**Kick-off: programmable two-wheeled robot kit**

Schools and parents ask us for a small robot that a child of eight can build with hand tools, then program to avoid obstacles or follow a line. We expect to sell 150 a year. Anything hot, pressed, glued or soldered we do here first.

- **Size:** it fits a storage compartment 125 mm wide, 95 mm long and 100 mm high. With cells it weighs at most 260 g.
- **Supply:** 6 V from ordinary shop cells, no charging. One set lasts a 45-minute lesson. Changing cells must need a tool.
- **Driving:** at least 0.2 m/s until the cells are spent, on hard floors and table tops. It mustn't fall over when a program stops or reverses it.
- **Sensing:** it notices a wall 1 m away and follows 19 mm black tape. When it isn't following tape, the nose clears the floor by 12 mm.
- **Controller:** our lessons use the Arduino Nano (43.2 × 17.8 mm, two rows of 15 pins at 2.54 mm, rows 15.24 mm apart, mini-B USB). Programs load with the robot closed. Older pupils need to reach all its pins.
- **Handling:** 90 N pressed on the middle of the top; 50 N on a wheel rim, the front, the sensors or anything underneath. A wheel held fast at full power does no harm.
- **Later variants:** a 35 × 7 mm indicator will go through the front; the basic kit has that place closed.
- **Cost:** materials, bought parts and the first year's tooling under €40 a kit.

We are a small teaching-kit firm with filament and resin printers, a laser cutter, a bench mill and a soldering bench. Outside we can buy mouldings, sheet metal, turned parts, springs, circuit boards and hobby electronics.

## Design

**What the floor and the child ask for**

The driving loads are tiny. At an estimated 280 g, printed solid, the robot weighs 2.7 N. The hand loads are far larger: 90 N on top and 50 N sideways. So hands size the structure, while balance and speed size the drive.

**Two storeys, with the cells over the castor**

Two driven wheels need a third contact. I use a 12 mm steel ball castor 38 mm behind the axle. A second castor in front would stop a forward fall, but four rigid contacts can lift a driving wheel off an uneven floor, and it would take the line sensors' place.

Servos, cells and line sensors fill a body 74 mm long. Putting the 53 mm long circuit board behind them would give 127 mm, against a limit of 95. There is height to spare, so the electronics hang under the roof of a separate head.

Four AAA cells give 6 V. AA cells last longer, but at about 23 g each against 11.5 they add 46 g to a robot that is already over the limit.

The cells stand in a 52 × 22.5 × 24.5 mm holder behind the servos, almost over the castor. I estimate the centre of mass 18 mm behind the axle and 38 mm high, so the castor lifts at 18/38 = 0.47 g of braking. With the 56 g of cells and holder over the axle instead, the centre would lie only (280 × 18 − 56 × 36)/280 = 11 mm behind it. The limit would drop to about 0.28 g, and plastic treads on a hard floor can brake at 0.3 to 0.4 g.

**Wheels that slip before the robot tips**

That also settles the tread. Rubber grips better, but could brake past 0.47 g. I print the wheels in PLA with 32 ribs 0.9 mm high and let them slip.

For the drive I compare small DC gearmotors with continuous-rotation micro servos. Gearmotors need a bridge driver and brackets. A servo has gears, driver and output bearings in one case and takes one pulse wire. It wins on cost and on what a child must wire. The price is that turns are timed, not measured.

The servo turns at 100 rpm at 4.8 V. With a 57 mm wheel that gives π × 0.057 × 100/60 = 0.30 m/s, and in proportion about 0.25 m/s at 4.0 V. Each tread carries about 0.7 N, and at most 1.4 N when braking takes all the weight off the castor. Even at a friction of 1 it then slips at 1.4 × 0.0285 = 0.04 N m. The servo gives 0.06 N m steadily and 0.18 stalled.

The wheel's rim reaches back over the horn, so its middle lies only 3.7 mm beyond the servo's collar. The servo's own bores carry it without an outer bearing.

**Holding a servo in a 2.25 mm wall**

The servos enter from outside, with their ears on the body's side faces. A tapping screw would find too little thread in the wall, so a printed fork drops over each case from inside and gives the screws 5.25 mm. The lead goes through the window first, past a notch.

**Line sensors that get out of the way**

Reflective sensors work well a few millimetres above the floor, but the nose must clear 12 mm. Fixed low sensors break that rule; sensors fixed at 14 mm read weakly. So two sensors, 26 mm apart to straddle the tape, sit in a carriage that slides through the floor. An M3 screw, turned from below with a hex key, brings them from flush with the underside to 4 mm above the floor: 10 mm in 20 turns. A light spring takes up the slack, pressing with 0.9 N raised and 3.8 N lowered. The carriage is black, because daylight and stray infrared would spoil the reading.

**Eyes, switch and front opening**

An ultrasonic module rated from 2 to 400 cm covers the 1 m target and doesn't depend on the colour of the wall. Its two 16 mm cans look out through the head. A keeper behind its board takes a push on them.

The front window is 42 mm wide and open to the rim, so it prints without a bridge. Below the head's edge it leaves 42 × 8 mm free for the later indicator. The basic kit has a glued strip there.

**Printing at 150 a year**

Even simple moulding tools at about €3,000 each for body and head would cost €40 a kit in the first year, the whole budget. Laser-cut panels are cheap, but the sleeves, ledge and battery nest would become many loose pieces. Filament printing makes them in one with the body.

It asks for a flat face on the bed and 45-degree undersides. The body prints floor down with its ledge corbelled out; the head prints roof down so that its posts and blocks grow upward. Some wall openings still need support.

I estimate 58 °C at the servo cases on a long run, close to where PLA softens. Body, clamps, castor mount, strip and carriage are therefore PETG. Head, keeper and wheels are PLA.

**Electronics and leads**

One two-layer board, 55 × 53 mm, hangs from four posts. The controller plugs into two sockets, and two more bring out all 30 pins. The servos run on battery volts; a step-up and regulator hold 5 V for the logic. A resettable fuse that holds 1.1 A guards the battery. Each servo has its own 0.3 A fuse, which a jammed wheel's 0.8 A trips in seconds.

Every lead to the board ends in a plug. Four come up from the body through the well between the servos, with enough slack for the head to lie roof down beside it. The line sensors' lead has a loop for the 10 mm travel.

**Building and opening it**

We press in the castor and inserts, glue the strip and solder the boards. The child then fits:

1. castor mount
2. spring, carriage with its sensor board, height screw and stop nut
3. servos and clamps
4. wheels
5. cells and strap
6. the head's contents, the plugs, and the head itself

Two M3 screws in metal inserts hold the head and shut the cells in. Inserts stand repeated opening better than threads cut in plastic. The head's lugs sit 14 mm behind the middle, so it goes on one way only.

**Check against the brief**

The model that follows doesn't yet have the lighter printed parts asked for below, and that holds up its release.

- **Size:** met. 109 mm over the horn screws, 82 mm from wheel front to switch guards, 87 mm high, against 125, 95 and 100.
- **Mass:** missed by estimate, about 280 g with solid prints against 260; to be weighed. More than 20 g must come out of the printed parts, by thinner walls or sparser filling; what they then bear, and where the centre of mass lies, has to be worked out again.
- **Supply:** 6 V met; cells behind two screws, met. At about 0.55 A I expect about an hour; to be tested.
- **Speed:** 0.30 m/s at 4.8 V and about 0.25 at 4.0 V; to be tested on nearly spent cells.
- **Stopping and reversing on hard floors:** to be tested; the margin is 0.47 g against 0.3 to 0.4.
- **Wall at 1 m, 19 mm tape:** within the sensors' ranges; to be tested.
- **Nose clearance:** met, 14 mm.
- **Building at eight:** screwdrivers, a hex key and a spanner are enough; whether a child manages the 1.7 and 2 mm screws has to be tried with children.
- **Controller, USB, pins:** met. The USB opening is in the back; the pins are reached with the head off.
- **90 N on top:** the castor takes 90 × 14.5/38 = 34 N of its 8 kg rating. Each servo output takes 28 N; that and the roof are to be tested.
- **50 N on front, sensors and underside:** the front strip comes to about 27 MPa, a little over half of what PETG bears. The ultrasonic module with its keeper, the castor mount and the lowered line sensors are to be tested.
- **50 N on a wheel rim:** to be tested. An acetal horn is a cheap spare, but would yield at an estimated 20 N. The horns are therefore of a hard aluminium alloy, which yields at over three times acetal's stress and so, in the same shape, above 3 × 20 = 60 N. The horn, the servo's shaft and the wheel's screws have to be tested at 50 N, straight after a long run, because metal leads the servo's warmth into the PLA wheel.
- **Wheel held fast:** covered by the fuse; to be tested.
- **Front opening:** met, 42 × 8 mm for an indicator of 35 × 7.
- **Cost:** not costed. Printing, hobby servos and stock modules serve it; the two aluminium horns add to it. Materials, bought parts and first-year tooling have to be priced against the €40 before release.

One weak spot stays open. On a rubber mat with fresh cells, a sudden reversal can throw the robot on its face, and the brief's ban on falls doesn't say which floors it covers. Before release, either the servo code we supply has to ramp stops and reversals to stay under 0.47 g, or whoever set the brief has to say that mats don't count.

I accept the others. The small castor won't climb mat edges or pencils that the nose clears. Speed falls as the cells empty, so timed turns drift.

design.py (build123d, millimetres) builds the pieces and their assembly, and ends with product, the parts list, where each made piece names the folder of its shop programs. Its other words: bodies: what moves as one, the first standing still; joins: how the copies of a body hold; joints: a tree, each at 0 in the pose drawn; holds_by: the pair that keeps a setting, or hand, or load; stops: copies that meet at the end of a range; couples: gears, screws, belts and cables; rolls: how it runs on the floor; springs: their two ends; cables: drawn only; order: each copy with the way it comes from, and how far; show: about six seconds of the product at work; slack: loose by nature, but captive; along: threaded on before the wire is fixed; in_place: wound, tied or threaded where it sits; yearly: how many are made in a year; spec: the ratings, loads, sizes and flows of such a product; drives: what moves each axis. Part 1 of 2:

FILE: design.py
"""A printed two-wheeled robot kit with ultrasonic eyes, two wheel servos, a rear ball castor and line sensors that wind down."""

import math

from build123d import *


# ---------------------------------------------------------------- fits
PLAY = 0.25  # a side, between a print and what slides into it
LEAD_IN = 0.4  # chamfer at the mouth of each seat
SMALL_SCREW, SMALL_PILOT, SMALL_CLEAR = 2, 1.6, 2.4  # tapping screws
WHEEL_SCREW, WHEEL_PILOT, WHEEL_CLEAR = 1.7, 1.3, 1.9
CASTOR_SCREW, CASTOR_PILOT, CASTOR_CLEAR = 2.2, 1.9, 2.6
M3, M3_PITCH, M3_CLEAR, M3_SUNK_HEAD = 3, 0.5, 3.4, 6.7
INSERT_D, INSERT_L = 4, 4  # heat-set insert M3

# ---------------------------------------------------------------- micro servo, MG90S size; z is its output, from the ears' underside
SERVO_L, SERVO_W, SERVO_H = 22.8, 12.2, 28.5  # MG90S case, with its collar
SERVO_UP = 6.8  # case above the ears' underside
SERVO_NOSE = 6.1  # output from the nearer end of the case
SERVO_MID = SERVO_NOSE - SERVO_L / 2
EAR_L, EAR_T, EAR_PITCH, EAR_HOLE = 32.3, 2.5, 27.8, 2
EAR_XS = (SERVO_MID - EAR_PITCH / 2, SERVO_MID + EAR_PITCH / 2)
COLLAR_D, COLLAR_H, GEAR_COVER_D = 11.6, 4, 5.6
SERVO_DOWN = SERVO_H - COLLAR_H - SERVO_UP  # case below the ears' underside
SERVO_LEAD_Z = 4 - SERVO_DOWN  # where the lead leaves the case
SPLINE_D, SPLINE_ROOT, SPLINE_TEETH, SPLINE_H = 4.8, 4.3, 21, 3  # 21-tooth micro servo spline with an M2 screw
SPLINE_TOP = SERVO_UP + COLLAR_H + SPLINE_H
SPLINE_THREAD = 4
HORN_HUB_D, HORN_HUB_H, HORN_CAP, HORN_T = 7.2, 3.7, 1.2, 1.5
HORN_LONG, HORN_SHORT = 18, 9.5  # reach of the cross horn's arms
HORN_ROOT_W, HORN_TIP_W = 6.4, 3.6
HORN_SCREW_R = 9
HORN_TOP = SPLINE_TOP + HORN_CAP
WASHER_D, WASHER_BORE, WASHER_H = 5, 2.2, 0.5  # DIN 137 wave washer that locks the horn's screw

# ---------------------------------------------------------------- wheel; z from its inner edge outward
WHEEL_D, WHEEL_W = 57, 9
DISH_D, DISH_FILLET = 49.5, 2
WEB_T = 2.5
HUB_R, HUB_FOOT_R, HUB_Z = 13, 19, 4  # pad for the horn, and the cone that blends it into the web
HORN_SEAT = 5  # floor of the horn's pocket
HUB_WEB, HUB_RECESS_D = 3, 5.5  # the horn's screw and washer clamp this web on the horn
BRIDGE = 0.2  # a slot and then a square, each a layer deep, let the recess's floor print in bridges
RIBS, RIB_H, RIB_TOP, RIB_FOOT = 32, 0.9, 3.3, 4.5
TREAD_BAND = 0.8  # plain band along the inner edge
HORN_ANGLES = (45, 170)

# ---------------------------------------------------------------- body; z from its underside
CLEARANCE = 14  # underside above the ground
BODY_W, BODY_H, BODY_R = 69, 43, 5
BODY_CHAMFER, BODY_BLEND = 2, 4  # the lower edge leaves the underside at 45 degrees and rounds into the wall
BODY_D = 74  # deep enough for the cells to stand behind the servos
WALL = 2.25
FLOOR = 2
OVERLAP, LEDGE = 5, 1.5  # the head stands this deep in the rim, on a ledge
WINDOW_W, WINDOW_H = 42, 13
AXLE_Y, AXLE_Z = 22.5 - BODY_D / 2, WHEEL_D / 2 - CLEARANCE
SERVO_Y = AXLE_Y - SERVO_MID
SERVO_WINDOW_L, SERVO_WINDOW_W = SERVO_L + 2 * PLAY, SERVO_W + 2 * PLAY  # for an MG90S case
NOTCH_L, NOTCH_W = 1.5, 5  # passes the servo's lead
RIB_T = 2

# ---------------------------------------------------------------- press-in ball castor 12 and its mount; z from the seat of its rim
CASTOR_Y, CASTOR_BALL, CASTOR_OUT = 23.5, 12, 6.5  # its place in the body; the ball stands this far below the seat
CASTOR_CUP_D, CASTOR_CUP_H, CASTOR_RIM_D, CASTOR_RIM_T, CASTOR_LIP = 18, 9.5, 22, 2, 2.5
CASTOR_PRESS = 0.09  # the mount's bore is this much under the cup
MOUNT_D, MOUNT_H, MOUNT_EAR, MOUNT_PITCH = 24, CLEARANCE - CASTOR_OUT, 6, 27

# ---------------------------------------------------------------- servo clamp
CLAMP_T, CLAMP_LEG, CLAMP_BRIDGE, CLAMP_DROP = 6, 5, 2.5, 10.5
CLAMP_L = SERVO_WINDOW_L + 2 * CLAMP_LEG

# ---------------------------------------------------------------- front strip
STRIP_W, STRIP_H, STRIP_T = 46, 10.4, 2
STRIP_DROP = 1.7  # its top below the rim
TONGUE_T, STRIP_FOOT = 2, 1.5

# ---------------------------------------------------------------- head; z from its lower edge
HEAD_W, HEAD_H, HEAD_R, HEAD_CHAMFER = 64, 35, 4, 2
HEAD_D = BODY_D - BODY_W + HEAD_W
HEAD_WALL = 2
HEAD_Z = CLEARANCE + BODY_H - OVERLAP
ROOF_Z = HEAD_H - HEAD_WALL
EYE_PITCH, EYE_Z, EYE_PROUD = 26, 19.5, 4
EYE_PAD = 3.5
LUG_Y, LUG_W, LUG_DROP = 14, 9, 8  # a lug on each side, behind the middle, so that the head enters one way round only
LUG_SCREW_Z = -3.5
USB_W, USB_H = 12, 9  # opening for a USB mini-B plug
POST_D, POST_H = 5.5, 5  # posts of the expansion board
STOP_X, STOP_Z = 21.8, 16  # corner blocks that the ultrasonic board lies against
KEEPER_SCREW_X, KEEPER_SCREW_Y = 26.4, 5.2 - HEAD_D / 2
KEEPER_T, KEEPER_RIB, KEEPER_RIB_H, KEEPER_RELIEF = 3, 3, 12, 3
SOUND_D, SOUND_PITCH, SOUND_X, SOUND_Z = 2, 4, -19, 17  # sound holes in the back
SWITCH_X, SWITCH_Z, SWITCH_SLOT_L = 20, 12, 13.7  # power switch in the back, clear of jumper plugs in the breakout
GUARD_H, GUARD_T, GUARD_GAP = 4.5, 2, 17  # ribs that stand out further than the rocker
KEYWAY_WALL, KEYWAY_FOOT = 2, 1  # channel for the ultrasonic module's plug

# ---------------------------------------------------------------- 2.54 mm headers and JST XH connectors
PITCH, PIN, PIN_OUT, PIN_TAIL, PIN_HOLE = 2.54, 0.64, 6, 3, 1
PIN_GRIP = 0.6  # between the springs of a contact
JUMPER_L = 14  # push-on plug
JUMPER_KEY, JUMPER_KEY_L = 1, 10  # ribs of its polarised kind
STRIP_SOCKET_H = 8.5
XH_PITCH, XH_END, XH_D, XH_H, XH_WALL, XH_FLOOR, XH_MATED = 2.5, 2.45, 5.75, 7, 0.8, 2, 9.8
XH_OFFSET = 0.5  # middle of the shroud from the row of pins
XH_PIN_H = 6.5

# ---------------------------------------------------------------- ultrasonic module HC-SR04; z from the board's front face
SONAR_L, SONAR_W, SONAR_T = 45, 20, 1.2
CAN_D, CAN_H, CAN_MOUTH, CAN_WALL = 16, 12, 12.8, 0.5
CONE_D, CONE_Z = 7.2, 9.5
CRYSTAL_L, CRYSTAL_W, CRYSTAL_H, CRYSTAL_Y = 10, 3.8, 3.5, 7.8
MESH_PITCH, MESH_WIRE, MESH_COUNT = 1.1, 0.1, 12  # woven screen
SONAR_Y = -HEAD_D / 2 - EYE_PROUD + CAN_H
SONAR_PIN_Y, SONAR_PIN_Z = -SONAR_W / 2, -SONAR_T - PITCH / 2  # root of the pins that point down

# ---------------------------------------------------------------- line sensors TCRT5000L on their carriage; from its screw's axis and the sensors' faces
LINE_X, LINE_Y = 13, 7.5 - BODY_D / 2  # they straddle a 19 mm tape, as far ahead of the axle as the wall allows
LINE_TRAVEL = 10  # from flush with the underside to 4 above the ground
OPTIC_L, OPTIC_W, OPTIC_H = 10.2, 5.8, 7
LEG, LEG_L, LEG_ROWS = 0.5, 15, 5.5
HOOD_WALL = 1.2
HOOD_L, HOOD_W = OPTIC_L + 2 * (PLAY + HOOD_WALL), OPTIC_W + 2 * (PLAY + HOOD_WALL)
GUIDE_WALL, GUIDE_STOP, GUIDE_H = 1.5, 6, 18  # sleeves in the body: the deck comes down on their low part
GUIDE_CHAMFER = 1.2  # the corner of each sleeve that a servo's lead passes
DECK_Z, DECK_T = GUIDE_STOP + LINE_TRAVEL, INSERT_L
DECK_TOP = DECK_Z + DECK_T
LINE_BOARD_W, LINE_BOARD_L, LINE_BOARD_R, LINE_BOARD_BORE = 35, 20, 1.5, 3.2
LINE_BOARD_Y = (LINE_BOARD_L - HOOD_W) / 2
LINE_TAIL_W, LINE_TAIL_Y, LINE_TAIL_R = 30, 8, 1  # deck and board narrow to a tail that passes between the servos
LINE_BOARD_SOCKET = (0, 12)
LINE_BOARD_HOLES = [(-11.5, 12), (11.5, 12)]
SPRING_WIRE, SPRING_D, SPRING_COILS, SPRING_FREE, SPRING_FITTED = 0.4, 6, 5, 17, DECK_Z - FLOOR
SEAT_D, SEAT_H = 8.6, 1.5  # a cup round each end of the spring
HEIGHT_SCREW_L = 30

# ---------------------------------------------------------------- holder for four AAA cells (IEC LR03), two on each face; it stands on its side
HOLDER_L, HOLDER_D, HOLDER_H, HOLDER_WEB, HOLDER_WALL = 52, 22.5, 24.5, 1.5, 1.1
CELL_PITCH, CELL_D, CELL_L = 11.5, 10.3, 44.3
CELL_Y = (HOLDER_WEB + CELL_D) / 2
CELL_BAYS = [(face * CELL_Y, (HOLDER_H + level * CELL_PITCH) / 2, -face * level) for face in (-1, 1) for level in (-1, 1)]  # y, z, and the way that the plus pole points
CONTACT_X, PLUS_X = HOLDER_L / 2 - 1.5, HOLDER_L / 2 - 2.6  # end walls, and the face of each plus stud
HOLDER_LEAD_Y, HOLDER_LEAD_Z, HOLDER_RECESS_Y = 5, HOLDER_H - 3, 5.5
HOLDER_Y, HOLDER_Z = BODY_D / 2 - WALL - LEDGE - PLAY - HOLDER_D / 2, FLOOR + 2  # its place in the body: low, and as far back as it can be lifted past the ledge
NEST_TOP, NEST_RIB_X, BULKHEAD_T = 12, 20, 3
BULKHEAD_Y = -(HOLDER_D + BULKHEAD_T) / 2 - PLAY  # from the holder's middle
STRAP_W, STRAP_T, STRAP_LAP, STRAP_R = 10, 1, 11, 5.5  # hook-and-loop strap

# ---------------------------------------------------------------- rocker switch 15 x 10.5
SWITCH_L, SWITCH_W, SWITCH_RIM, SWITCH_DEPTH, SWITCH_TILT = 15, 10.5, 1.5, 10.5, 11
SWITCH_CUT_L, SWITCH_CUT_W = 13.5, 8.5
TAB_W, TAB_T, TAB_L, TAB_XS = 2.8, 0.8, 6, (0, 5)
TAB_HOLE_Z = -SWITCH_DEPTH - 0.6 * TAB_L

# ---------------------------------------------------------------- expansion board; it hangs face down, so its +x is the robot's right
BOARD_W, BOARD_L, BOARD_T, BOARD_R, BOARD_Y = 55, 53, 1.6, 2, 5
BOARD_HOLES = [(x, y) for x in (-24, 24) for y in (-17, 23)]
BOARD_HOLE_D = 2.2
BOARD_Z = ROOF_Z - POST_H
NANO_L, NANO_W, NANO_T, NANO_ROWS, NANO_PINS, NANO_Y = 43.2, 17.8, 1.6, 15.24, 15, 3.9  # Arduino Nano
NANO_USB_W, NANO_USB_H, NANO_USB_L, NANO_USB_OUT = 7.7, 3.9, 9.2, 1.5
NANO_Z = BOARD_T + STRIP_SOCKET_H  # where its pin bars seat
USB_Z = BOARD_Z - NANO_Z - PITCH - NANO_T - NANO_USB_H / 2
BREAKOUT_ROWS = NANO_ROWS + 3 * PITCH  # a second socket strip beside each row brings every pin out
# The plugs stand in pairs with their rows along y, and have 12 mm free at both ends for finger and thumb.
INNER_X, OUTER_X, SENSOR_ROW, SUPPLY_ROW, SERVO_ROW = 17.2, 24, -6, -8.5, 11.3
SERVO_HEADERS = [(INNER_X, SERVO_ROW), (OUTER_X - 1, SERVO_ROW)]  # left, right
LINE_SOCKET, SONAR_SOCKET = (-INNER_X, SENSOR_ROW), (-OUTER_X, SENSOR_ROW)
BATTERY_SOCKET, SWITCH_SOCKET = (INNER_X, SUPPLY_ROW), (OUTER_X, SUPPLY_ROW)
XH_SOCKETS = [(LINE_SOCKET, 4, 90), (SONAR_SOCKET, 4, 90), (BATTERY_SOCKET, 2, 270), (SWITCH_SOCKET, 2, 270)]  # place, ways, angle

# ---------------------------------------------------------------- wires
WIRE_D, POWER_WIRE_D, WIRE_BORE = 1.1, 1.3, 1.6
EDGE_BEND, RIBBON_BEND, WIRE_BEND = 8, 5.2, 4.6  # four wires that leave their plug edgeways, four side by side, and fewer
SERVO_LEAD_SLANT, SERVO_LEAD_LOOP = 20, 6  # a servo's lead leaves toward the wall at this angle, and turns back this far out

LOW = (Align.CENTER, Align.CENTER, Align.MIN)
HIGH = (Align.CENTER, Align.CENTER, Align.MAX)


def pilot(d, depth=None):
    """A hole for a tapping screw at each place in force, with a lead-in."""
    CounterSinkHole(d / 2, d / 2 + 0.3, depth, counter_sink_angle=90)


def row(ways, pitch):
    return [(k - (ways - 1) / 2) * pitch for k in range(ways)]


def horn_outline(grow=0):
    with BuildSketch() as outline:
        Circle(HORN_HUB_D / 2 + grow)
        tip = HORN_LONG - HORN_TIP_W / 2
        root_y, tip_y = HORN_ROOT_W / 2 + grow, HORN_TIP_W / 2 + grow
        Polygon((0, -root_y), (tip, -tip_y), (tip, tip_y), (0, root_y), (-tip, tip_y), (-tip, -tip_y), align=None)
        with Locations((tip, 0), (-tip, 0)):
            Circle(tip_y)
        SlotOverall(2 * (HORN_SHORT + grow), 2 * tip_y, rotation=90)
    return outline.sketch


def spline_outline():
    step = 180 / SPLINE_TEETH
    with BuildSketch() as outline:
        Polygon(*[Vector((SPLINE_ROOT if k % 2 else SPLINE_D) / 2, 0).rotate(Axis.Z, k * step) for k in range(2 * SPLINE_TEETH)], align=None)
    return outline.sketch


def deck_outline():
    """Plan of the carriage's deck and of the line sensor board that lies on it."""
    with BuildSketch() as outline:
        with Locations((0, LINE_BOARD_Y)):
            Rectangle(LINE_BOARD_W, LINE_BOARD_L)
        with Locations((0, LINE_TAIL_Y)):
            Rectangle(LINE_BOARD_W, LINE_BOARD_L, align=(Align.CENTER, Align.MIN), mode=Mode.SUBTRACT)
        with Locations((0, LINE_BOARD_Y)):
            Rectangle(LINE_TAIL_W, LINE_BOARD_L)
        corners = outline.vertices().group_by(Axis.Y)
        fillet(corners[0] + corners[-1], LINE_BOARD_R)
        fillet(outline.vertices().filter_by_position(Axis.Y, LINE_TAIL_Y - 0.1, LINE_TAIL_Y + 0.1), LINE_TAIL_R)
    return outline.sketch


# ================================================================ made pieces
def make_body():
    room_w, room_d, room_r = BODY_W - 2 * WALL, BODY_D - 2 * WALL, HEAD_R + PLAY
    seat_z = BODY_H - OVERLAP
    with BuildPart() as body:
        with BuildSketch():
            RectangleRounded(BODY_W, BODY_D, BODY_R)
        extrude(amount=BODY_H)
        chamfer(body.edges().group_by(Axis.Z)[0], BODY_CHAMFER)
        fillet(body.edges().filter_by_position(Axis.Z, BODY_CHAMFER - 0.1, BODY_CHAMFER + 0.1), BODY_BLEND)

        # the room: it closes in at 45 degrees under the ledge that carries the head
        with BuildPart(mode=Mode.SUBTRACT) as room:
            with BuildSketch(Plane.XY.offset(FLOOR)):
                RectangleRounded(room_w, room_d, room_r)
            extrude(amount=seat_z - 1 - FLOOR)
            chamfer(room.edges().group_by(Axis.Z)[0] + room.edges().group_by(Axis.Z)[-1], LEDGE)
            extrude(room.faces().sort_by(Axis.Z)[-1], amount=1)
            with BuildSketch(Plane.XY.offset(seat_z)):
                RectangleRounded(room_w, room_d, room_r)
            extrude(amount=OVERLAP)
        chamfer(body.faces().sort_by(Axis.Z)[-1].inner_wires()[0].edges(), LEAD_IN)

        # front window, open to the rim
        with Locations((0, -BODY_D / 2, BODY_H)):
            Box(WINDOW_W, 4 * WALL, WINDOW_H, align=HIGH, mode=Mode.SUBTRACT)

        # notches in the ledge for the head's lugs, and the holes for their screws
        with Locations((0, LUG_Y, seat_z)):
            Box(room_w, LUG_W + 2 * PLAY, LUG_DROP, align=HIGH, mode=Mode.SUBTRACT)
        with BuildSketch(Plane.YZ):
            with Locations((LUG_Y, seat_z + LUG_SCREW_Z)):
                Circle(M3_CLEAR / 2)
        extrude(amount=BODY_W / 2, both=True, mode=Mode.SUBTRACT)

        # servos: a window with a notch for the lead, two ear holes, and a rib that cradles the case and backs its clamp
        for side in (-1, 1):
            with Locations((side * (room_w / 2 - CLAMP_T - PLAY - RIB_T / 2), SERVO_Y, FLOOR)):
                Box(RIB_T, CLAMP_L, AXLE_Z - SERVO_WINDOW_W / 2 - FLOOR, align=LOW)
            wall = Plane((side * BODY_W / 2, SERVO_Y, AXLE_Z), x_dir=(0, -1, 0), z_dir=(side, 0, 0))
            with BuildSketch(wall):
                Rectangle(SERVO_WINDOW_L, SERVO_WINDOW_W)
                with Locations((SERVO_WINDOW_L / 2, 0)):
                    Rectangle(2 * NOTCH_L, NOTCH_W)
                with GridLocations(EAR_PITCH, 0, 2, 1):
                    Circle(SMALL_CLEAR / 2)
            extrude(amount=-WALL, mode=Mode.SUBTRACT)
            with BuildSketch(wall):
                Rectangle(SERVO_WINDOW_L + 2 * LEAD_IN, SERVO_WINDOW_W + 2 * LEAD_IN)
            extrude(amount=-LEAD_IN, taper=45, mode=Mode.SUBTRACT)

        # sleeves that guide the line sensors' hoods; their outer ends rise past the carriage's deck
        slot_l, slot_w = HOOD_L + 2 * PLAY, HOOD_W + 2 * PLAY
        with BuildPart() as sleeves:
            with Locations(*[(x, LINE_Y, FLOOR) for x in (-LINE_X, LINE_X)]):
                Box(slot_l + 2 * GUIDE_WALL, slot_w + 2 * GUIDE_WALL, GUIDE_H - FLOOR, align=LOW)
            corners = sleeves.edges().filter_by(Axis.Z).group_by(Axis.Y)[-1].sort_by(Axis.X)
            chamfer([corners[0], corners[-1]], GUIDE_CHAMFER)
            with Locations((0, LINE_Y, GUIDE_STOP)):
                Box(LINE_BOARD_W + 4 * PLAY, BODY_D, GUIDE_H, align=LOW, mode=Mode.SUBTRACT)
        for x in (-LINE_X, LINE_X):
            with Locations((x, LINE_Y, 0)):
                Box(slot_l, slot_w, GUIDE_H, align=LOW, mode=Mode.SUBTRACT)
            with BuildSketch(Plane((x, LINE_Y, GUIDE_H))):
                Rectangle(slot_l + 2 * LEAD_IN, slot_w + 2 * LEAD_IN)
            extrude(amount=-LEAD_IN, taper=45, mode=Mode.SUBTRACT)

        # cup of the carriage's spring, and the sunk seat of its screw
        with BuildSketch(Plane((0, LINE_Y, FLOOR))):
            Circle(SEAT_D / 2)
            Circle(SPRING_D / 2 + PLAY, mode=Mode.SUBTRACT)
        extrude(amount=SEAT_H)
        with Locations(Location((0, LINE_Y, 0), (180, 0, 0))):
            CounterSinkHole(M3_CLEAR / 2, M3_SUNK_HEAD / 2, FLOOR, counter_sink_angle=90)

        # nest of the battery holder: a bulkhead with a slot for the strap, two rests with rear stops, and two end stops
        front, rear, end = HOLDER_Y + BULKHEAD_Y, HOLDER_Y + HOLDER_D / 2 + PLAY, HOLDER_L / 2 + PLAY
        wall_x, wall_y = room_w / 2 + WALL / 2, room_d / 2 + WALL / 2
        with BuildPart() as bulkhead:
            with Locations((0, front, FLOOR)):
                Box(2 * NEST_RIB_X + RIB_T, BULKHEAD_T, NEST_TOP - FLOOR, align=LOW)
                chamfer(bulkhead.edges().group_by(Axis.Z)[-1].sort_by(Axis.Y)[-1], 1)
                Box(STRAP_W + 2, BULKHEAD_T, HOLDER_Z - FLOOR, align=LOW, mode=Mode.SUBTRACT)
        for x in (-NEST_RIB_X, NEST_RIB_X):
            with BuildSketch(Plane.YZ.offset(x)):
                Polygon((front, FLOOR), (wall_y, FLOOR), (wall_y, NEST_TOP), (rear + 1, NEST_TOP), (rear, NEST_TOP - 1), (rear, HOLDER_Z), (front, HOLDER_Z), align=None)
            extrude(amount=RIB_T / 2, both=True)
        with BuildSketch(Plane.XZ.offset(-HOLDER_Y)):
            Polygon((end, FLOOR), (wall_x, FLOOR), (wall_x, NEST_TOP), (end + 1, NEST_TOP), (end, NEST_TOP - 1), align=None)
            mirror(about=Plane.YZ)
        extrude(amount=RIB_T / 2, both=True)

        # holes for the castor's cup, which centres its mount, and for the mount's screws
        with Locations(Location((0, CASTOR_Y, 0), (180, 0, 0))):
            CounterSinkHole(CASTOR_CUP_D / 2 + PLAY, CASTOR_CUP_D / 2 + PLAY + LEAD_IN, FLOOR, counter_sink_angle=90)
            with GridLocations(MOUNT_PITCH, 0, 2, 1):
                Hole(CASTOR_CLEAR / 2, FLOOR)
    return body.part


def make_head():
    inner_w, inner_d = HEAD_W - 2 * HEAD_WALL, HEAD_D - 2 * HEAD_WALL
    with BuildPart() as head:
        with BuildSketch():
            RectangleRounded(HEAD_W, HEAD_D, HEAD_R)
        extrude(amount=HEAD_H)
        chamfer(head.edges().group_by(Axis.Z)[-1], HEAD_CHAMFER)
        chamfer(head.edges().group_by(Axis.Z)[0], LEAD_IN)
        with BuildPart(mode=Mode.SUBTRACT) as room:
            with BuildSketch():
                RectangleRounded(inner_w, inner_d, HEAD_R - HEAD_WALL)
            extrude(amount=ROOF_Z)
            chamfer(room.edges().group_by(Axis.Z)[-1], HEAD_CHAMFER / 2)

        # lugs that pass the body's ledge; each takes an insert for one of the screws that shut the cells in
        with BuildPart() as lugs:
            with BuildSketch(Plane.XZ.offset(-LUG_Y)):
                inner, outer = HEAD_W / 2 - INSERT_L, HEAD_W / 2
                Polygon((inner, -LUG_DROP), (outer, -LUG_DROP), (outer, outer - inner), (inner, 0), align=None)
                mirror(about=Plane.YZ)
            extrude(amount=LUG_W / 2, both=True)
            chamfer(lugs.edges().group_by(Axis.Z)[0].filter_by(Axis.X), 1.5)
            chamfer(lugs.edges().group_by(Axis.Z)[0].filter_by(Axis.Y), LEAD_IN)
            with BuildSketch(Plane.YZ):
                with Locations((LUG_Y, LUG_SCREW_Z)):
                    Circle(INSERT_D / 2)
            extrude(amount=HEAD_W / 2, both=True, mode=Mode.SUBTRACT)

        # pad behind the face that guides the cans, with a pocket for the module's crystal
        pad = Plane((0, EYE_PAD - inner_d / 2, EYE_Z), x_dir=(-1, 0, 0), z_dir=(0, 1, 0))
        with BuildSketch(pad):
            with Locations((0, -SONAR_W / 2)):
                Rectangle(2 * STOP_X, ROOF_Z - EYE_Z + SONAR_W / 2, align=(Align.CENTER, Align.MIN))
        extrude(amount=-EYE_PAD)
        with BuildSketch(pad):
            with Locations((0, CRYSTAL_Y)):
                SlotOverall(CRYSTAL_L + 1, CRYSTAL_W + 1)
        extrude(amount=-EYE_PAD, mode=Mode.SUBTRACT)

        # keyway under the module's pins: its cheeks stop a plug that is one pin off, its floor the ribs of one that is turned round
        face_y, plug_y, top = -inner_d / 2, SONAR_Y - SONAR_PIN_Z, EYE_Z + SONAR_PIN_Y - PLAY
        floor_y, cheek_y, channel = plug_y - PITCH / 2 - PLAY, plug_y + PITCH / 2, 4 * PITCH + 2 * PLAY
        with BuildPart():
            with BuildSketch(Plane.YZ):
                Polygon((face_y, KEYWAY_FOOT), (cheek_y, KEYWAY_FOOT), (cheek_y, top + SONAR_Y - cheek_y), (face_y, top + SONAR_Y - face_y), align=None)
            extrude(amount=channel / 2 + KEYWAY_WALL, both=True)
            with BuildSketch(Plane((0, floor_y + PITCH, KEYWAY_FOOT))):
                Rectangle(channel, 2 * PITCH)
            extrude(amount=top, mode=Mode.SUBTRACT)
            with BuildSketch(Plane((0, floor_y + PITCH, KEYWAY_FOOT))):
                Rectangle(channel + 2 * LEAD_IN, 2 * PITCH + 2 * LEAD_IN)
            extrude(amount=LEAD_IN, taper=45, mode=Mode.SUBTRACT)

        # eye holes for the 16 mm cans of an HC-SR04, led in from inside
        with Locations(pad):
            with GridLocations(EYE_PITCH, 0, 2, 1):
                CounterSinkHole(CAN_D / 2 + PLAY, CAN_D / 2 + PLAY + LEAD_IN, EYE_PAD + HEAD_WALL, counter_sink_angle=90)

        # corner blocks: they stop the ultrasonic board and take the keeper's screws
        with BuildSketch(Plane.XY.offset(STOP_Z)):
            with Locations((STOP_X, SONAR_Y)):
                Rectangle(inner_w / 2 - STOP_X + 0.5, inner_d / 2 + SONAR_Y + 0.5, align=(Align.MIN, Align.MAX))
            mirror(about=Plane.YZ)
        extrude(amount=ROOF_Z - STOP_Z)
        with Locations(*[Location((x, KEEPER_SCREW_Y, STOP_Z), (180, 0, 0)) for x in (-KEEPER_SCREW_X, KEEPER_SCREW_X)]):
            pilot(SMALL_PILOT, 6)

        # posts of the expansion board
        with Locations(*[Location((x, BOARD_Y + y, BOARD_Z), (180, 0, 0)) for x, y in BOARD_HOLES]):
            Cylinder(POST_D / 2, POST_H, align=HIGH)
            pilot(SMALL_PILOT, POST_H)

        # USB opening, sound holes, and the cut-out for a KCD11 rocker switch
        with BuildSketch(Plane.XZ.offset(-HEAD_D / 2)):
            with Locations((0, USB_Z)):
                opening = Rectangle(USB_W, USB_H)
            chamfer(opening.vertices(), 1.2)
            with Locations((SOUND_X, SOUND_Z)):
                with GridLocations(SOUND_PITCH, SOUND_PITCH, 3, 2):
                    Circle(SOUND_D / 2)
            with Locations((SWITCH_X, SWITCH_Z)):
                Rectangle(SWITCH_SLOT_L, SWITCH_CUT_W)
        extrude(amount=HEAD_WALL, mode=Mode.SUBTRACT)

        # guard ribs: they meet a wall before the rocker does
        root, tip, low, high = HEAD_D / 2 - 1, HEAD_D / 2 + GUARD_H, SWITCH_Z - SWITCH_W / 2, SWITCH_Z + SWITCH_W / 2
        for x in row(2, GUARD_GAP + GUARD_T):
            with BuildSketch(Plane.YZ.offset(SWITCH_X + x)) as guard:
                Polygon((root, low), (tip, low), (tip, high), (root, high + tip - root), align=None)
                fillet(guard.vertices().group_by(Axis.X)[-1], 2)
            extrude(amount=GUARD_T / 2, both=True)
    return head.part


def make_front_strip():
    """Blank over the front window; z runs from its face back into the body."""
    with BuildPart() as strip:
        Box(STRIP_W, STRIP_H, STRIP_T, align=LOW)
        chamfer(strip.edges().group_by(Axis.Z)[0], 0.3)
        with BuildSketch(Plane.XY.offset(STRIP_T)):  # tongue that centres it in the window
            Rectangle(WINDOW_W - 2 * PLAY, STRIP_H - 2)
        extrude(amount=TONGUE_T)
        chamfer(strip.edges().group_by(Axis.Z)[-1], LEAD_IN)
        for x in row(2, WINDOW_W - 2 * STRIP_FOOT):  # feet that stand on the window's sill and leave the slit open
            with BuildSketch(Plane.YZ.offset(x)):
                edge, sill, top = STRIP_H / 2, WINDOW_H - STRIP_DROP - STRIP_H / 2, STRIP_T + TONGUE_T
                Polygon((0, STRIP_T), (edge, STRIP_T), (sill, STRIP_T + sill - edge), (sill, top), (0, top), align=None)
            extrude(amount=STRIP_FOOT / 2, both=True)
    return strip.part


def make_wheel():
    tip_r, root_r, web_z = WHEEL_D / 2, WHEEL_D / 2 - RIB_H, WHEEL_W - WEB_T
    with BuildPart() as wheel:
        with BuildSketch(Plane.XZ) as section:
            Polygon((0, HUB_Z), (HUB_R, HUB_Z), (HUB_FOOT_R, web_z), (DISH_D / 2, web_z), (DISH_D / 2, 0), (tip_r - LEAD_IN, 0), (tip_r, LEAD_IN),
                    (tip_r, WHEEL_W - LEAD_IN), (tip_r - LEAD_IN, WHEEL_W), (0, WHEEL_W), align=None)
            fillet(section.vertices().sort_by_distance((DISH_D / 2, web_z, 0))[0], DISH_FILLET)
        revolve(axis=Axis.Z)

        # the grooves between the ribs run out at 45 degrees into the plain band
        pitch = math.pi * WHEEL_D / RIBS
        mouth, bottom = pitch - RIB_TOP, pitch - RIB_FOOT
        with BuildPart(mode=Mode.PRIVATE) as groove:
            for r, width, z in ((root_r, bottom, TREAD_BAND + RIB_H), (tip_r, mouth, TREAD_BAND)):
                with BuildSketch(Plane.YZ.offset(r)):
                    with Locations((0, z)):
                        Rectangle(width, WHEEL_W, align=(Align.CENTER, Align.MIN))
            loft(ruled=True)
        with PolarLocations(0, RIBS, start_angle=180 / RIBS):
            add(groove.part, mode=Mode.SUBTRACT)

        # pocket that keys the wheel to the cross horn, and the holes for its screws
        with BuildSketch(Plane.XY.offset(HORN_SEAT)):
            add(horn_outline(PLAY))
        extrude(amount=-HORN_SEAT, mode=Mode.SUBTRACT)
        with BuildSketch(Plane.XY.offset(HUB_Z)):
            add(horn_outline(PLAY + LEAD_IN))
        extrude(amount=LEAD_IN, taper=45, mode=Mode.SUBTRACT)
        with Locations((0, 0, WHEEL_W)):
            CounterBoreHole(SMALL_CLEAR / 2, HUB_RECESS_D / 2, WHEEL_W - HORN_SEAT - HUB_WEB)
        for length, layers in ((HUB_RECESS_D, 1), (SMALL_CLEAR, 2)):
            with BuildSketch(Plane.XY.offset(HORN_SEAT + HUB_WEB)):
                Circle(HUB_RECESS_D / 2)
                Rectangle(length, SMALL_CLEAR, mode=Mode.INTERSECT)
            extrude(amount=-layers * BRIDGE, mode=Mode.SUBTRACT)
        with Locations(*[Location((x, 0, HORN_SEAT), (180, 0, 0)) for x in (-HORN_SCREW_R, HORN_SCREW_R)]):
            pilot(WHEEL_PILOT)
    return wheel.part


def make_castor_mount():
    """Ring that sets the castor level with the wheels; z = 0 lies on the body's underside"""
    with BuildPart() as mount:
        with BuildSketch() as plan:
            Circle(MOUNT_D / 2)
            SlotCenterToCenter(MOUNT_PITCH, MOUNT_EAR)
            fillet(plan.vertices().sort_by_distance((0, 0, 0)).filter_by(lambda v: MOUNT_EAR / 4 < abs(v.Y) and abs(v.X) < MOUNT_D / 2), 1.5)
        extrude(amount=-MOUNT_H)
        with Locations(Location((0, 0, -MOUNT_H), (180, 0, 0))):
            CounterSinkHole((CASTOR_CUP_D - CASTOR_PRESS) / 2, CASTOR_CUP_D / 2 + LEAD_IN, counter_sink_angle=90)
        with GridLocations(MOUNT_PITCH, 0, 2, 1):
            pilot(CASTOR_PILOT, MOUNT_H - 1.5)
    return mount.part


def make_sensor_carriage():
    """Deck with two hoods that slide through the floor and keep daylight from the line sensors; z = 0 is their mouths"""
    with BuildPart() as carriage:
        with GridLocations(2 * LINE_X, 0, 2, 1):
            Box(HOOD_L, HOOD_W, DECK_TOP, align=LOW)
        chamfer(carriage.edges().group_by(Axis.Z)[0], LEAD_IN)
        with BuildSketch(Plane.XY.offset(DECK_Z)):
            add(deck_outline())
        extrude(amount=DECK_T)
        for x in (-LINE_X, LINE_X):
            with Locations((x, 0, 0)):
                Box(OPTIC_L + 2 * PLAY, OPTIC_W + 2 * PLAY, DECK_TOP, align=LOW, mode=Mode.SUBTRACT)
            with BuildSketch(Plane((x, 0, DECK_TOP))):
                Rectangle(OPTIC_L + 4 * PLAY, OPTIC_W + 4 * PLAY)
            extrude(amount=-PLAY, taper=45, mode=Mode.SUBTRACT)

        # cup of the spring, and the seat of the height screw's insert
        with BuildSketch(Plane.XY.offset(DECK_Z)):
            Circle(SEAT_D / 2)
            Circle(SPRING_D / 2 + PLAY, mode=Mode.SUBTRACT)
        extrude(amount=-SEAT_H)
        with Locations((0, 0, DECK_TOP)):
            Hole(INSERT_D / 2)

        # bosses for the board's screws, and room for its socket's pins
        with Locations(*[(x, y, DECK_TOP) for x, y in LINE_BOARD_HOLES]):
            Cylinder(POST_D / 2, POST_H + 1, align=HIGH)
            pilot(SMALL_PILOT)
        with BuildSketch(Plane((*LINE_BOARD_SOCKET, DECK_Z))):
            SlotCenterToCenter(3 * XH_PITCH, 3)
        extrude(amount=DECK_T, mode=Mode.SUBTRACT)
    return carriage.part


def make_carriage_spring():
    """Compression spring that holds the carriage up against its screw, as fitted"""
    with BuildPart() as spring:
        Cylinder(SPRING_D / 2, SPRING_FITTED, align=LOW)
        Hole(SPRING_D / 2 - SPRING_WIRE)
    return spring.part


def make_line_sensor_board():
    """Carries the two line sensors, their resistors and a keyed socket; its origin is on the height screw"""
    x, y = LINE_BOARD_SOCKET
    pins = [(x + step, y) for step in row(4, XH_PITCH)]
    pins += [(side * LINE_X + u, v) for side in (-1, 1) for u in row(2, LEG_ROWS) for v in row(2, PITCH)]
    with BuildPart() as board:
        with BuildSketch():
            add(deck_outline())
            Circle(LINE_BOARD_BORE / 2, mode=Mode.SUBTRACT)
            with Locations(*LINE_BOARD_HOLES):
                Circle(BOARD_HOLE_D / 2, mode=Mode.SUBTRACT)
            with Locations(*pins):
                Circle(PIN_HOLE / 2, mode=Mode.SUBTRACT)
        extrude(amount=BOARD_T)
    return board.part


def make_sensor_keeper():
    """Bar with two ribs that back the ultrasonic board; y = 0 is that board's back"""
    end_x, clear_x, rib_x = HEAD_W / 2 - HEAD_WALL - 2 * PLAY, SONAR_L / 2 + PLAY, SONAR_L / 2 - KEEPER_RIB
    ear_y, screw_y = -HEAD_D / 2 + HEAD_WALL + 2 * PLAY - SONAR_Y - SONAR_T, KEEPER_SCREW_Y - SONAR_Y - SONAR_T
    back_y = KEEPER_RELIEF + KEEPER_RIB
    with BuildPart() as keeper:
        with BuildSketch() as plan:
            Polygon((0, KEEPER_RELIEF), (rib_x, KEEPER_RELIEF), (rib_x, 0), (clear_x, 0), (clear_x, ear_y), (end_x, ear_y), (end_x, back_y), (0, back_y), align=None)
            fillet(plan.vertices().group_by(Axis.X)[-1], 2)
            with Locations((KEEPER_SCREW_X, screw_y)):
                Circle(SMALL_CLEAR / 2, mode=Mode.SUBTRACT)
            mirror(about=Plane.YZ)
        extrude(amount=KEEPER_T)
        for x in (rib_x, -clear_x):
            with BuildSketch(Plane.YZ.offset(x)):
                Polygon((0, KEEPER_T), (back_y, KEEPER_T), (KEEPER_RIB, KEEPER_RIB_H), (2 * LEAD_IN, KEEPER_RIB_H), (0, KEEPER_RIB_H - 4 * LEAD_IN), align=None)
            extrude(amount=clear_x - rib_x)
    return keeper.part


def make_servo_clamp():
    """Fork that drops over the servo once its lead is through the wall, and takes both ear screws; z = 0 lies on the wall"""
    with BuildPart() as clamp:
        with BuildSketch() as fork:
            with Locations((0, -CLAMP_DROP)):
                Rectangle(CLAMP_L, CLAMP_DROP + SERVO_W / 2 + CLAMP_BRIDGE, align=(Align.CENTER, Align.MIN))
                Rectangle(SERVO_WINDOW_L, CLAMP_DROP + SERVO_W / 2, align=(Align.CENTER, Align.MIN), mode=Mode.SUBTRACT)
            fillet(fork.vertices().group_by(Axis.Y)[-1], CLAMP_BRIDGE)
            chamfer(fork.vertices().group_by(Axis.Y)[0], 2 * LEAD_IN)
        extrude(amount=CLAMP_T)
        with Locations(*[Location((x, 0, 0), (180, 0, 0)) for x in row(2, EAR_PITCH)]):
            pilot(SMALL_PILOT)
    return clamp.part


def make_expansion_board():
    pins = [(x, NANO_Y + y) for x in row(2, NANO_ROWS) + row(2, BREAKOUT_ROWS) for y in row(NANO_PINS, PITCH)]
    pins += [(x, y + step) for x, y in SERVO_HEADERS for step in row(3, PITCH)]
    pins += [(x, y + step) for (x, y), ways, angle in XH_SOCKETS for step in row(ways, XH_PITCH)]
    with BuildPart() as board:
        with BuildSketch():
            RectangleRounded(BOARD_W, BOARD_L, BOARD_R)
            with Locations(*BOARD_HOLES):
                Circle(BOARD_HOLE_D / 2, mode=Mode.SUBTRACT)
            with Locations(*pins):
                Circle(PIN_HOLE / 2, mode=Mode.SUBTRACT)
        extrude(amount=BOARD_T)
    return board.part


# ================================================================ bought: wheel drives and castor; the servo's motor, gears and driver stay inside its case
def make_servo_case():
    top = SERVO_UP + COLLAR_H
    with BuildPart() as case:
        with BuildSketch(Plane((SERVO_MID, 0, -SERVO_DOWN))):
            RectangleRounded(SERVO_L, SERVO_W, 0.6)
        extrude(amount=SERVO_DOWN + SERVO_UP)
        fillet(case.edges().group_by(Axis.Z)[-1], 0.4)
        for z in (-2, 4.5 - SERVO_DOWN):  # seams between gear cover, middle and floor
            with BuildSketch(Plane((SERVO_MID, 0, z))):
                Rectangle(SERVO_L + 1, SERVO_W + 1)
                Rectangle(SERVO_L - 0.5, SERVO_W - 0.5, mode=Mode.SUBTRACT)
            extrude(amount=0.25, mode=Mode.SUBTRACT)
        with BuildSketch():
            with Locations((SERVO_MID, 0)):
                RectangleRounded(EAR_L, SERVO_W, 1)
            with Locations(*[(x, 0) for x in EAR_XS]):
                Circle(EAR_HOLE / 2, mode=Mode.SUBTRACT)
        extrude(amount=EAR_T)
        with BuildSketch(Plane.XY.offset(SERVO_UP - 1)):
            Circle(COLLAR_D / 2)
            with Locations((-COLLAR_D / 2, 0)):
                SlotOverall(GEAR_COVER_D + 2, GEAR_COVER_D)
        extrude(amount=COLLAR_H + 1)
        fillet(case.edges().group_by(Axis.Z)[-1], 0.6)
        with Locations((0, 0, top)):
            Hole(SPLINE_D / 2 + 0.05, COLLAR_H)
        with Locations((SERVO_NOSE, 0, SERVO_LEAD_Z)):  # where the lead comes out
            Box(3, 3 * WIRE_D + 0.6, WIRE_D + 0.6, mode=Mode.SUBTRACT)
    return case.part


def make_servo_output():
    with BuildPart() as output:
        with Locations((0, 0, SERVO_UP)):
            Cylinder(SPLINE_D / 2, COLLAR_H + 0.4, align=LOW)
        with BuildSketch(Plane.XY.offset(SPLINE_TOP)):
            add(spline_outline())
        extrude(amount=-SPLINE_H)
        with Locations((0, 0, SPLINE_TOP)):
            Hole(1, SPLINE_THREAD)
    return output.part


def make_servo_horn():
    """Cross horn; z = 0 is the face that lies on the wheel."""
    with BuildPart() as horn:
        extrude(horn_outline(), amount=-HORN_T)
        Cylinder(HORN_HUB_D / 2, HORN_HUB_H, align=HIGH)
        with BuildSketch(Plane.XY.offset(-HORN_CAP)):
            add(spline_outline())
        extrude(amount=-HORN_HUB_H, mode=Mode.SUBTRACT)
        Hole(WASHER_BORE / 2)
        with Locations((HORN_SCREW_R, 0), (-HORN_SCREW_R, 0)):  # the maker drills these two out for the wheel's screws
            Hole(WHEEL_CLEAR / 2)
        with Locations(*[(side * x, 0) for side in (-1, 1) for x in (12.2, 14.2, 16.2)], *[(0, side * y) for side in (-1, 1) for y in (5.7, 7.7)]):
            Hole(0.5)
    return horn.part


def make_castor_housing():
    middle = CASTOR_BALL / 2 - CASTOR_OUT
    mouth = math.sqrt(CASTOR_BALL ** 2 / 4 - (middle + CASTOR_LIP) ** 2)  # the ball's radius at the lower edge
    with BuildPart() as housing:
        Cylinder(CASTOR_CUP_D / 2, CASTOR_CUP_H, align=LOW)
        fillet(housing.edges().group_by(Axis.Z)[-1], 2)
        Cylinder(CASTOR_RIM_D / 2, CASTOR_RIM_T, align=HIGH)
        Cone(mouth + 0.9, CASTOR_CUP_D / 2 + 0.5, CASTOR_LIP, align=HIGH)  # cover that keeps the ball in
        with Locations((0, 0, middle)):  # the bed of small balls stays undrawn
            Sphere(CASTOR_BALL / 2 + 0.1, mode=Mode.SUBTRACT)
    return housing.part


def make_castor_ball():
    with BuildPart() as ball:
        Sphere(CASTOR_BALL / 2)
    return ball.part


# ================================================================ bought: sensors and controller
def make_sonar_board():
    with BuildPart() as board:
        with BuildSketch():
            Rectangle(SONAR_L, SONAR_W)
            with GridLocations(SONAR_L - 4, SONAR_W - 3.5, 2, 2):
                Circle(0.9, mode=Mode.SUBTRACT)
        extrude(amount=-SONAR_T)
    return board.part


def make_sonar_chips():
    with BuildPart() as chips:
        with Locations((-13, 1, -SONAR_T), (0, 2, -SONAR_T), (13, 1, -SONAR_T)):
            Box(4, 8.7, 1.6, align=HIGH)
        with Locations((0, SONAR_PIN_Y + PITCH / 2, SONAR_PIN_Z)):
            Box(4 * PITCH, PITCH, PITCH)
    return chips.part


def make_sonar_pins():
    with BuildPart() as pins:
        with Locations(*[(x, SONAR_PIN_Y - PIN_OUT / 2, SONAR_PIN_Z) for x in row(4, PITCH)]):
            Box(PIN, PIN_OUT, PIN)
    return pins.part


def make_sonar_crystal():
    with BuildPart() as crystal:
        with BuildSketch():
            SlotOverall(CRYSTAL_L, CRYSTAL_W)
        extrude(amount=CRYSTAL_H)
        fillet(crystal.edges().group_by(Axis.Z)[-1], 0.5)
    return crystal.part


def make_transducer_can():
    with BuildPart() as can:
        Cylinder(CAN_D / 2, CAN_H, align=LOW)
        fillet(can.edges().group_by(Axis.Z)[-1], 0.7)
        Cylinder(CAN_D / 2 - CAN_WALL, CAN_H - CAN_WALL, align=LOW, mode=Mode.SUBTRACT)
        with Locations((0, 0, CAN_H)):
            Hole(CAN_MOUTH / 2)
    return can.part


def make_transducer_base():
    with BuildPart() as base:
        Cylinder(CAN_D / 2 - CAN_WALL, CAN_H - CAN_WALL, align=LOW)
        with Locations((0, 0, CAN_H - CAN_WALL)):
            Hole(CAN_MOUTH / 2 - 0.1, CAN_H - CAN_WALL - CONE_Z + 2)
    return base.part


def make_transducer_cone():
    with BuildPart() as cone:
        with BuildSketch(Plane.XZ):
            Polygon((0, CONE_Z - 2), (1, CONE_Z - 2), (CONE_D / 2, CONE_Z - 0.3), (CONE_D / 2, CONE_Z), (0.6, CONE_Z - 1.6), (0, CONE_Z - 1.6), align=None)
        revolve(axis=Axis.Z)
    return cone.part


def make_transducer_mesh():
    with BuildPart() as mesh:
        with BuildSketch(Plane.XY.offset(CAN_H - CAN_WALL)):
            Circle(CAN_MOUTH / 2)
            with BuildSketch(mode=Mode.SUBTRACT):
                with GridLocations(MESH_PITCH, MESH_PITCH, MESH_COUNT, MESH_COUNT):
                    Rectangle(MESH_PITCH - MESH_WIRE, MESH_PITCH - MESH_WIRE)
                Circle(CAN_MOUTH / 2 - 0.3, mode=Mode.INTERSECT)
        extrude(amount=MESH_WIRE)
    return mesh.part


def make_line_sensor_optics():
    """z = 0 is the face that looks at the ground."""
    with BuildPart() as optics:
        Box(OPTIC_L, OPTIC_W, OPTIC_H, align=LOW)
        chamfer(optics.edges().filter_by(Axis.Z).group_by(Axis.X)[0], 1.6)  # marks the emitter's end
        with Locations(*[Location((x, 0, 0), (180, 0, 0)) for x in row(2, 4.6)]):  # emitter and receiver
            Hole(1.8, 1.6)
            with Locations((0, 0, -1.6)):
                Sphere(1.5)
    return optics.part


def make_line_sensor_legs():
    with BuildPart() as legs:
        with Locations((0, 0, OPTIC_H)):
            with GridLocations(LEG_ROWS, PITCH, 2, 2):
                Box(LEG, LEG, LEG_L, align=LOW)
    return legs.part


def make_controller_board():
    """Arduino Nano; z = 0 is where its pin bars seat, and its USB socket looks along +y."""
    with BuildPart() as board:
        with BuildSketch(Plane.XY.offset(PITCH)):
            Rectangle(NANO_W, NANO_L)
            with GridLocations(NANO_ROWS, NANO_L - PITCH, 2, 2):
                Circle(0.8, mode=Mode.SUBTRACT)
            with Locations((0, PITCH - NANO_L / 2)):  # programming pads
                with GridLocations(PITCH, PITCH, 3, 2):
                    Circle(PIN_HOLE / 2, mode=Mode.SUBTRACT)
        extrude(amount=NANO_T)
    return board.part


def make_controller_chips():
    with BuildPart() as chips:
        with GridLocations(NANO_ROWS, 0, 2, 1):
            Box(PITCH, NANO_PINS * PITCH, PITCH, align=LOW)
        with Locations((0, 4, PITCH + NANO_T)):  # ATmega328P
            Box(7, 7, 1.2, rotation=(0, 0, 45), align=LOW)
        with Locations((0, -6, PITCH + NANO_T)):  # reset button
            Box(6, 3.5, 2, align=LOW)
        with Locations((0, 8, PITCH), (0, -10, PITCH)):  # USB bridge and regulator
            Box(4, 8, 1.6, align=HIGH)
    return chips.part


def make_controller_pins():
    with BuildPart() as pins:
        with GridLocations(NANO_ROWS, PITCH, 2, NANO_PINS):
            Box(PIN, PIN, PIN_OUT, align=HIGH)
    return pins.part


def make_controller_usb():
    """USB mini-B socket."""
    with BuildPart() as usb:
        with Locations((0, NANO_L / 2 + NANO_USB_OUT - NANO_USB_L / 2, PITCH + NANO_T + NANO_USB_H / 2)):
            Box(NANO_USB_W, NANO_USB_L, NANO_USB_H)
            with Locations((0, 1.5, 0)):
                Box(6.9, NANO_USB_L - 3, 3.1, mode=Mode.SUBTRACT)
            with Locations((0, 0, 0.5)):
                Box(5, NANO_USB_L - 2, 1)
    return usb.part


# ================================================================ bought: connectors; z = 0 is the face of the board, rows run along x
def make_controller_socket():
    with BuildPart() as socket:
        Box(NANO_PINS * PITCH, PITCH, STRIP_SOCKET_H, align=LOW)
        with Locations(*[(x, 0, STRIP_SOCKET_H) for x in row(NANO_PINS, PITCH)]):
            Box(PIN_GRIP, PIN_GRIP, PIN_OUT + 0.5, align=HIGH, mode=Mode.SUBTRACT)
        with GridLocations(PITCH, 0, NANO_PINS, 1):
            Box(PIN, 0.3, PIN_TAIL, align=HIGH)
    return socket.part


def make_pin(height):
    with BuildPart() as pin:
        with Locations((0, 0, -PIN_TAIL)):
            Box(PIN, PIN, PIN_TAIL + height, align=LOW)
    return pin.part


def make_servo_header():
    with BuildPart() as bar:
        Box(3 * PITCH, PITCH, PITCH, align=LOW)
        with GridLocations(PITCH, 0, 3, 1):
            Box(PIN, PIN, PITCH, align=LOW, mode=Mode.SUBTRACT)
    return bar.part


def make_jumper_plug(ways, polarised=False):
    """Push-on plug for 0.64 mm square pins; z = 0 is its mouth."""
    with BuildPart() as plug:
        Box(ways * PITCH, PITCH, JUMPER_L, align=LOW)
        chamfer(plug.edges().group_by(Axis.Z)[0], 0.3)
        with GridLocations(PITCH, 0, ways, 1):
            Box(PIN_GRIP, PIN_GRIP, PIN_OUT + 0.5, align=LOW, mode=Mode.SUBTRACT)
            with Locations((0, 0, JUMPER_L)):  # the wires run in to their contacts
                Hole(WIRE_BORE / 2, JUMPER_L - PIN_OUT)
            with Locations((0, PITCH / 2, JUMPER_L / 2 + 1.5)):  # windows of the contacts' latches
                Box(1.6, 0.6, 3, mode=Mode.SUBTRACT)
        if polarised:
            with Locations(*[(x, -(PITCH + JUMPER_KEY) / 2, 0) for x in row(2, (ways - 1) * PITCH)]):
                Box(JUMPER_KEY, JUMPER_KEY, JUMPER_KEY_L, align=LOW)
    return plug.part


def make_xh_socket(ways):
    length = (ways - 1) * XH_PITCH + 2 * XH_END
    with BuildPart() as socket:
        with Locations((0, -XH_OFFSET, 0)):
            Box(length, XH_D, XH_H, align=LOW)
            with Locations((0, 0, XH_FLOOR)):
                Box(length - 2 * XH_WALL, XH_D - 2 * XH_WALL, XH_H, align=LOW, mode=Mode.SUBTRACT)
                with Locations(*[(x, XH_D / 2, 0) for x in row(2, (ways - 1) * XH_PITCH)]):  # key slots
                    Box(1.2, 2 * XH_WALL + 1, XH_H, align=LOW, mode=Mode.SUBTRACT)
        with GridLocations(XH_PITCH, 0, ways, 1):
            Box(PIN, PIN, XH_FLOOR, align=LOW, mode=Mode.SUBTRACT)
    return socket.part

def make_xh_plug(ways):
    length = (ways - 1) * XH_PITCH + 2 * XH_END
    with BuildPart() as plug:
        with Locations((0, -XH_OFFSET, XH_FLOOR)):
            Box(length - 2 * XH_WALL - 0.1, XH_D - 2 * XH_WALL - 0.1, XH_MATED - XH_FLOOR, align=LOW)
            chamfer(plug.edges().group_by(Axis.Z)[0], 0.3)
            with Locations(*[(x, XH_D / 2 - XH_WALL, 1) for x in row(2, (ways - 1) * XH_PITCH)]):  # keys
                Box(0.9, 2 * XH_WALL, XH_H - XH_FLOOR, align=LOW)
        with Locations((0, -XH_OFFSET, XH_MATED)):  # finger flange
            Box(length, XH_D - 2 * XH_WALL, 0.8, align=HIGH)
        with Locations(*[(x, 0, XH_FLOOR) for x in row(ways, XH_PITCH)]):
            Box(PIN_GRIP, PIN_GRIP, XH_H - XH_FLOOR, align=LOW, mode=Mode.SUBTRACT)
        with Locations(*[(x, 0, XH_MATED) for x in row(ways, XH_PITCH)]):  # the wires run in to their contacts
            Hole(WIRE_BORE / 2, XH_MATED - XH_PIN_H)
    return plug.part


# ================================================================ bought: supply
def make_battery_holder():
    with BuildPart() as tray:
        with BuildSketch(Plane.XZ):
            with Locations((0, HOLDER_H / 2)):
                RectangleRounded(HOLDER_L, HOLDER_H, 1)
        extrude(amount=HOLDER_D / 2, both=True)
        with Locations(*[Location((0, 0, HOLDER_H / 2), (90 * face, 0, 0)) for face in (-1, 1)]):
            with Locations((0, 0, HOLDER_WEB / 2)):
                Box(2 * CONTACT_X, HOLDER_H - 2 * HOLDER_WALL, HOLDER_D, align=LOW, mode=Mode.SUBTRACT)
                Box(2 * CONTACT_X, CELL_PITCH - CELL_D, 3, align=LOW)  # a rib parts the cells
            with Locations((0, 0, HOLDER_RECESS_Y)):  # room for fingers
                Box(HOLDER_L / 2, HOLDER_H, HOLDER_D, align=LOW, mode=Mode.SUBTRACT)
        with Locations((0.2 - CONTACT_X, 0, (HOLDER_H - CELL_PITCH) / 2)):  # passes the link from face to face
            Box(0.4, HOLDER_WEB, 1.6, mode=Mode.SUBTRACT)
    return tray.part


def make_battery_contacts():
    """Plates, plus studs and conical springs; each spring is drawn 0.3 into the cell that it presses."""
    length = CONTACT_X - 0.4 + PLUS_X - CELL_L
    coil = Helix(pitch=length / 3, height=length, radius=3.1, cone_angle=-22, mode=Mode.PRIVATE)
    with BuildPart() as spring:
        with BuildSketch(Plane(coil @ 0, z_dir=coil % 0)):
            Circle(0.3)
        sweep(path=coil, is_frenet=True)
    with BuildPart() as contacts:
        with Locations(*[(side * (CONTACT_X - 0.2), y, z) for y, z, way in CELL_BAYS for side in (-1, 1)]):
            Box(0.4, 7.4, 8.4)
        with Locations(*[(CONTACT_X - 0.2, face * (CELL_Y + 2), HOLDER_H / 2) for face in (-1, 1)]):  # links from cell to cell on each face
            Box(0.4, 1.6, CELL_PITCH)
        with Locations((0.2 - CONTACT_X, 0, (HOLDER_H - CELL_PITCH) / 2)):  # and from face to face
            Box(0.4, 2 * CELL_Y, 1.6)
        with Locations(*[Location((way * PLUS_X, y, z), (0, 90 * way, 0)) for y, z, way in CELL_BAYS]):
            Cylinder(1.7, CONTACT_X - PLUS_X, align=LOW)
        with Locations(*[Location((-way * (CONTACT_X - 0.4), y, z), (0, 90 * way, 0)) for y, z, way in CELL_BAYS]):
            add(spring.part)
    return contacts.part


def make_cell():
    with BuildPart() as cell:
        Cylinder(CELL_D / 2, CELL_L - 1.2, align=LOW)
        chamfer(cell.edges().filter_by(GeomType.CIRCLE), 0.4)
        Cylinder(1.85, CELL_L, align=LOW)
    return cell.part


def make_cell_strap():
    """Closed round the cells and the bulkhead; y = 0, z = 0 is the middle of the holder's underside."""
    half, front = CELL_Y + CELL_D / 2, BULKHEAD_Y - BULKHEAD_T / 2
    with BuildSketch(mode=Mode.PRIVATE) as inside:
        Polygon((front, 0), (half, 0), (half, HOLDER_H), (-half, HOLDER_H), (front, NEST_TOP - HOLDER_Z), align=None)
        fillet(inside.vertices().filter_by(lambda v: v.X > front + 1), STRAP_R)
    with BuildPart() as strap:
        with BuildSketch(Plane.YZ):
            add(inside.sketch)
            offset(amount=STRAP_T)
            add(inside.sketch, mode=Mode.SUBTRACT)
            with Locations((0, HOLDER_H + STRAP_T)):  # the lap
                Rectangle(STRAP_LAP, STRAP_T, align=(Align.CENTER, Align.MIN))
        extrude(amount=STRAP_W / 2, both=True)
    return strap.part


def make_switch_housing():
    with BuildPart() as housing:
        with BuildSketch():
            RectangleRounded(SWITCH_L, SWITCH_W, 1)
        extrude(amount=SWITCH_RIM)
        chamfer(housing.faces().sort_by(Axis.Z)[-1].edges(), 0.5)
        Box(SWITCH_CUT_L - 0.3, SWITCH_CUT_W - 0.3, SWITCH_DEPTH, align=HIGH)
        with BuildSketch(Plane.XZ):  # snap wedges
            end = SWITCH_CUT_L / 2 - 0.2
            Polygon((end, -HEAD_WALL + 0.4), (end + 0.75, -HEAD_WALL - 0.6), (end, -SWITCH_DEPTH * 0.65), align=None)
            mirror(about=Plane.YZ)
        extrude(amount=SWITCH_CUT_W * 0.22, both=True)
        with Locations((0, 0, -4)):  # well for the rocker
            Box(SWITCH_CUT_L - 2.3, SWITCH_CUT_W - 1.7, SWITCH_L, align=LOW, mode=Mode.SUBTRACT)
        with Locations(Location((0, 0, SWITCH_RIM / 2), (90, 0, 0))):
            Cylinder(0.65, SWITCH_CUT_W - 0.8, mode=Mode.SUBTRACT)
        with Locations(*[(x, 0, -SWITCH_DEPTH) for x in TAB_XS]):
            Box(TAB_T, TAB_W, TAB_L, align=HIGH)
        with Locations(*[Location((x, 0, TAB_HOLE_Z), (0, 90, 0)) for x in TAB_XS]):
            Cylinder(0.4, 2, mode=Mode.SUBTRACT)
    return housing.part


def make_switch_rocker():
    r, top = SWITCH_CUT_L / 2 - 1.3, SWITCH_RIM / 2 + 0.3
    rise = r * math.tan(math.radians(SWITCH_TILT))
    with BuildPart() as rocker:
        with BuildSketch(Plane.XZ):
            Circle(r)
            Polygon((0, top), (-r, top + rise), (-r, -2), (r, -2), (r, top + rise), align=None, mode=Mode.INTERSECT)
        extrude(amount=SWITCH_CUT_W / 2 - 1, both=True)
        Cylinder(0.6, SWITCH_CUT_W - 0.9, rotation=(90, 0, 0))
    return rocker.part


# ================================================================ bought: screws
def make_pan_screw(d, length, head_d, head_h, point):
    with BuildPart() as screw:
        with BuildSketch(Plane.XZ) as section:
            Polygon((0, -length), (max(d / 2 - point / 2, 0.1 * d), -length), (d / 2, point - length), (d / 2, 0), (head_d / 2, 0), (head_d / 2, head_h), (0, head_h), align=None)
            fillet(section.vertices().sort_by_distance((head_d / 2, head_h, 0))[0], head_h / 2)
        revolve(axis=Axis.Z)
        with Locations((0, 0, head_h)):  # cross recess
            Box(0.55 * head_d, 0.25 * d, 0.55 * head_h, align=HIGH, mode=Mode.SUBTRACT)
            Box(0.25 * d, 0.55 * head_d, 0.55 * head_h, align=HIGH, mode=Mode.SUBTRACT)
    return screw.part


def make_tapping_screw(d, length):
    return make_pan_screw(d, length, 1.9 * d, 0.83 * d, 0.8 * d)


def make_horn_screw():
    return make_pan_screw(2, 8, 4, 1.6, 0.3)


def make_head_screw():
    return make_pan_screw(M3, 6, 5.6, 2.4, 0.4)
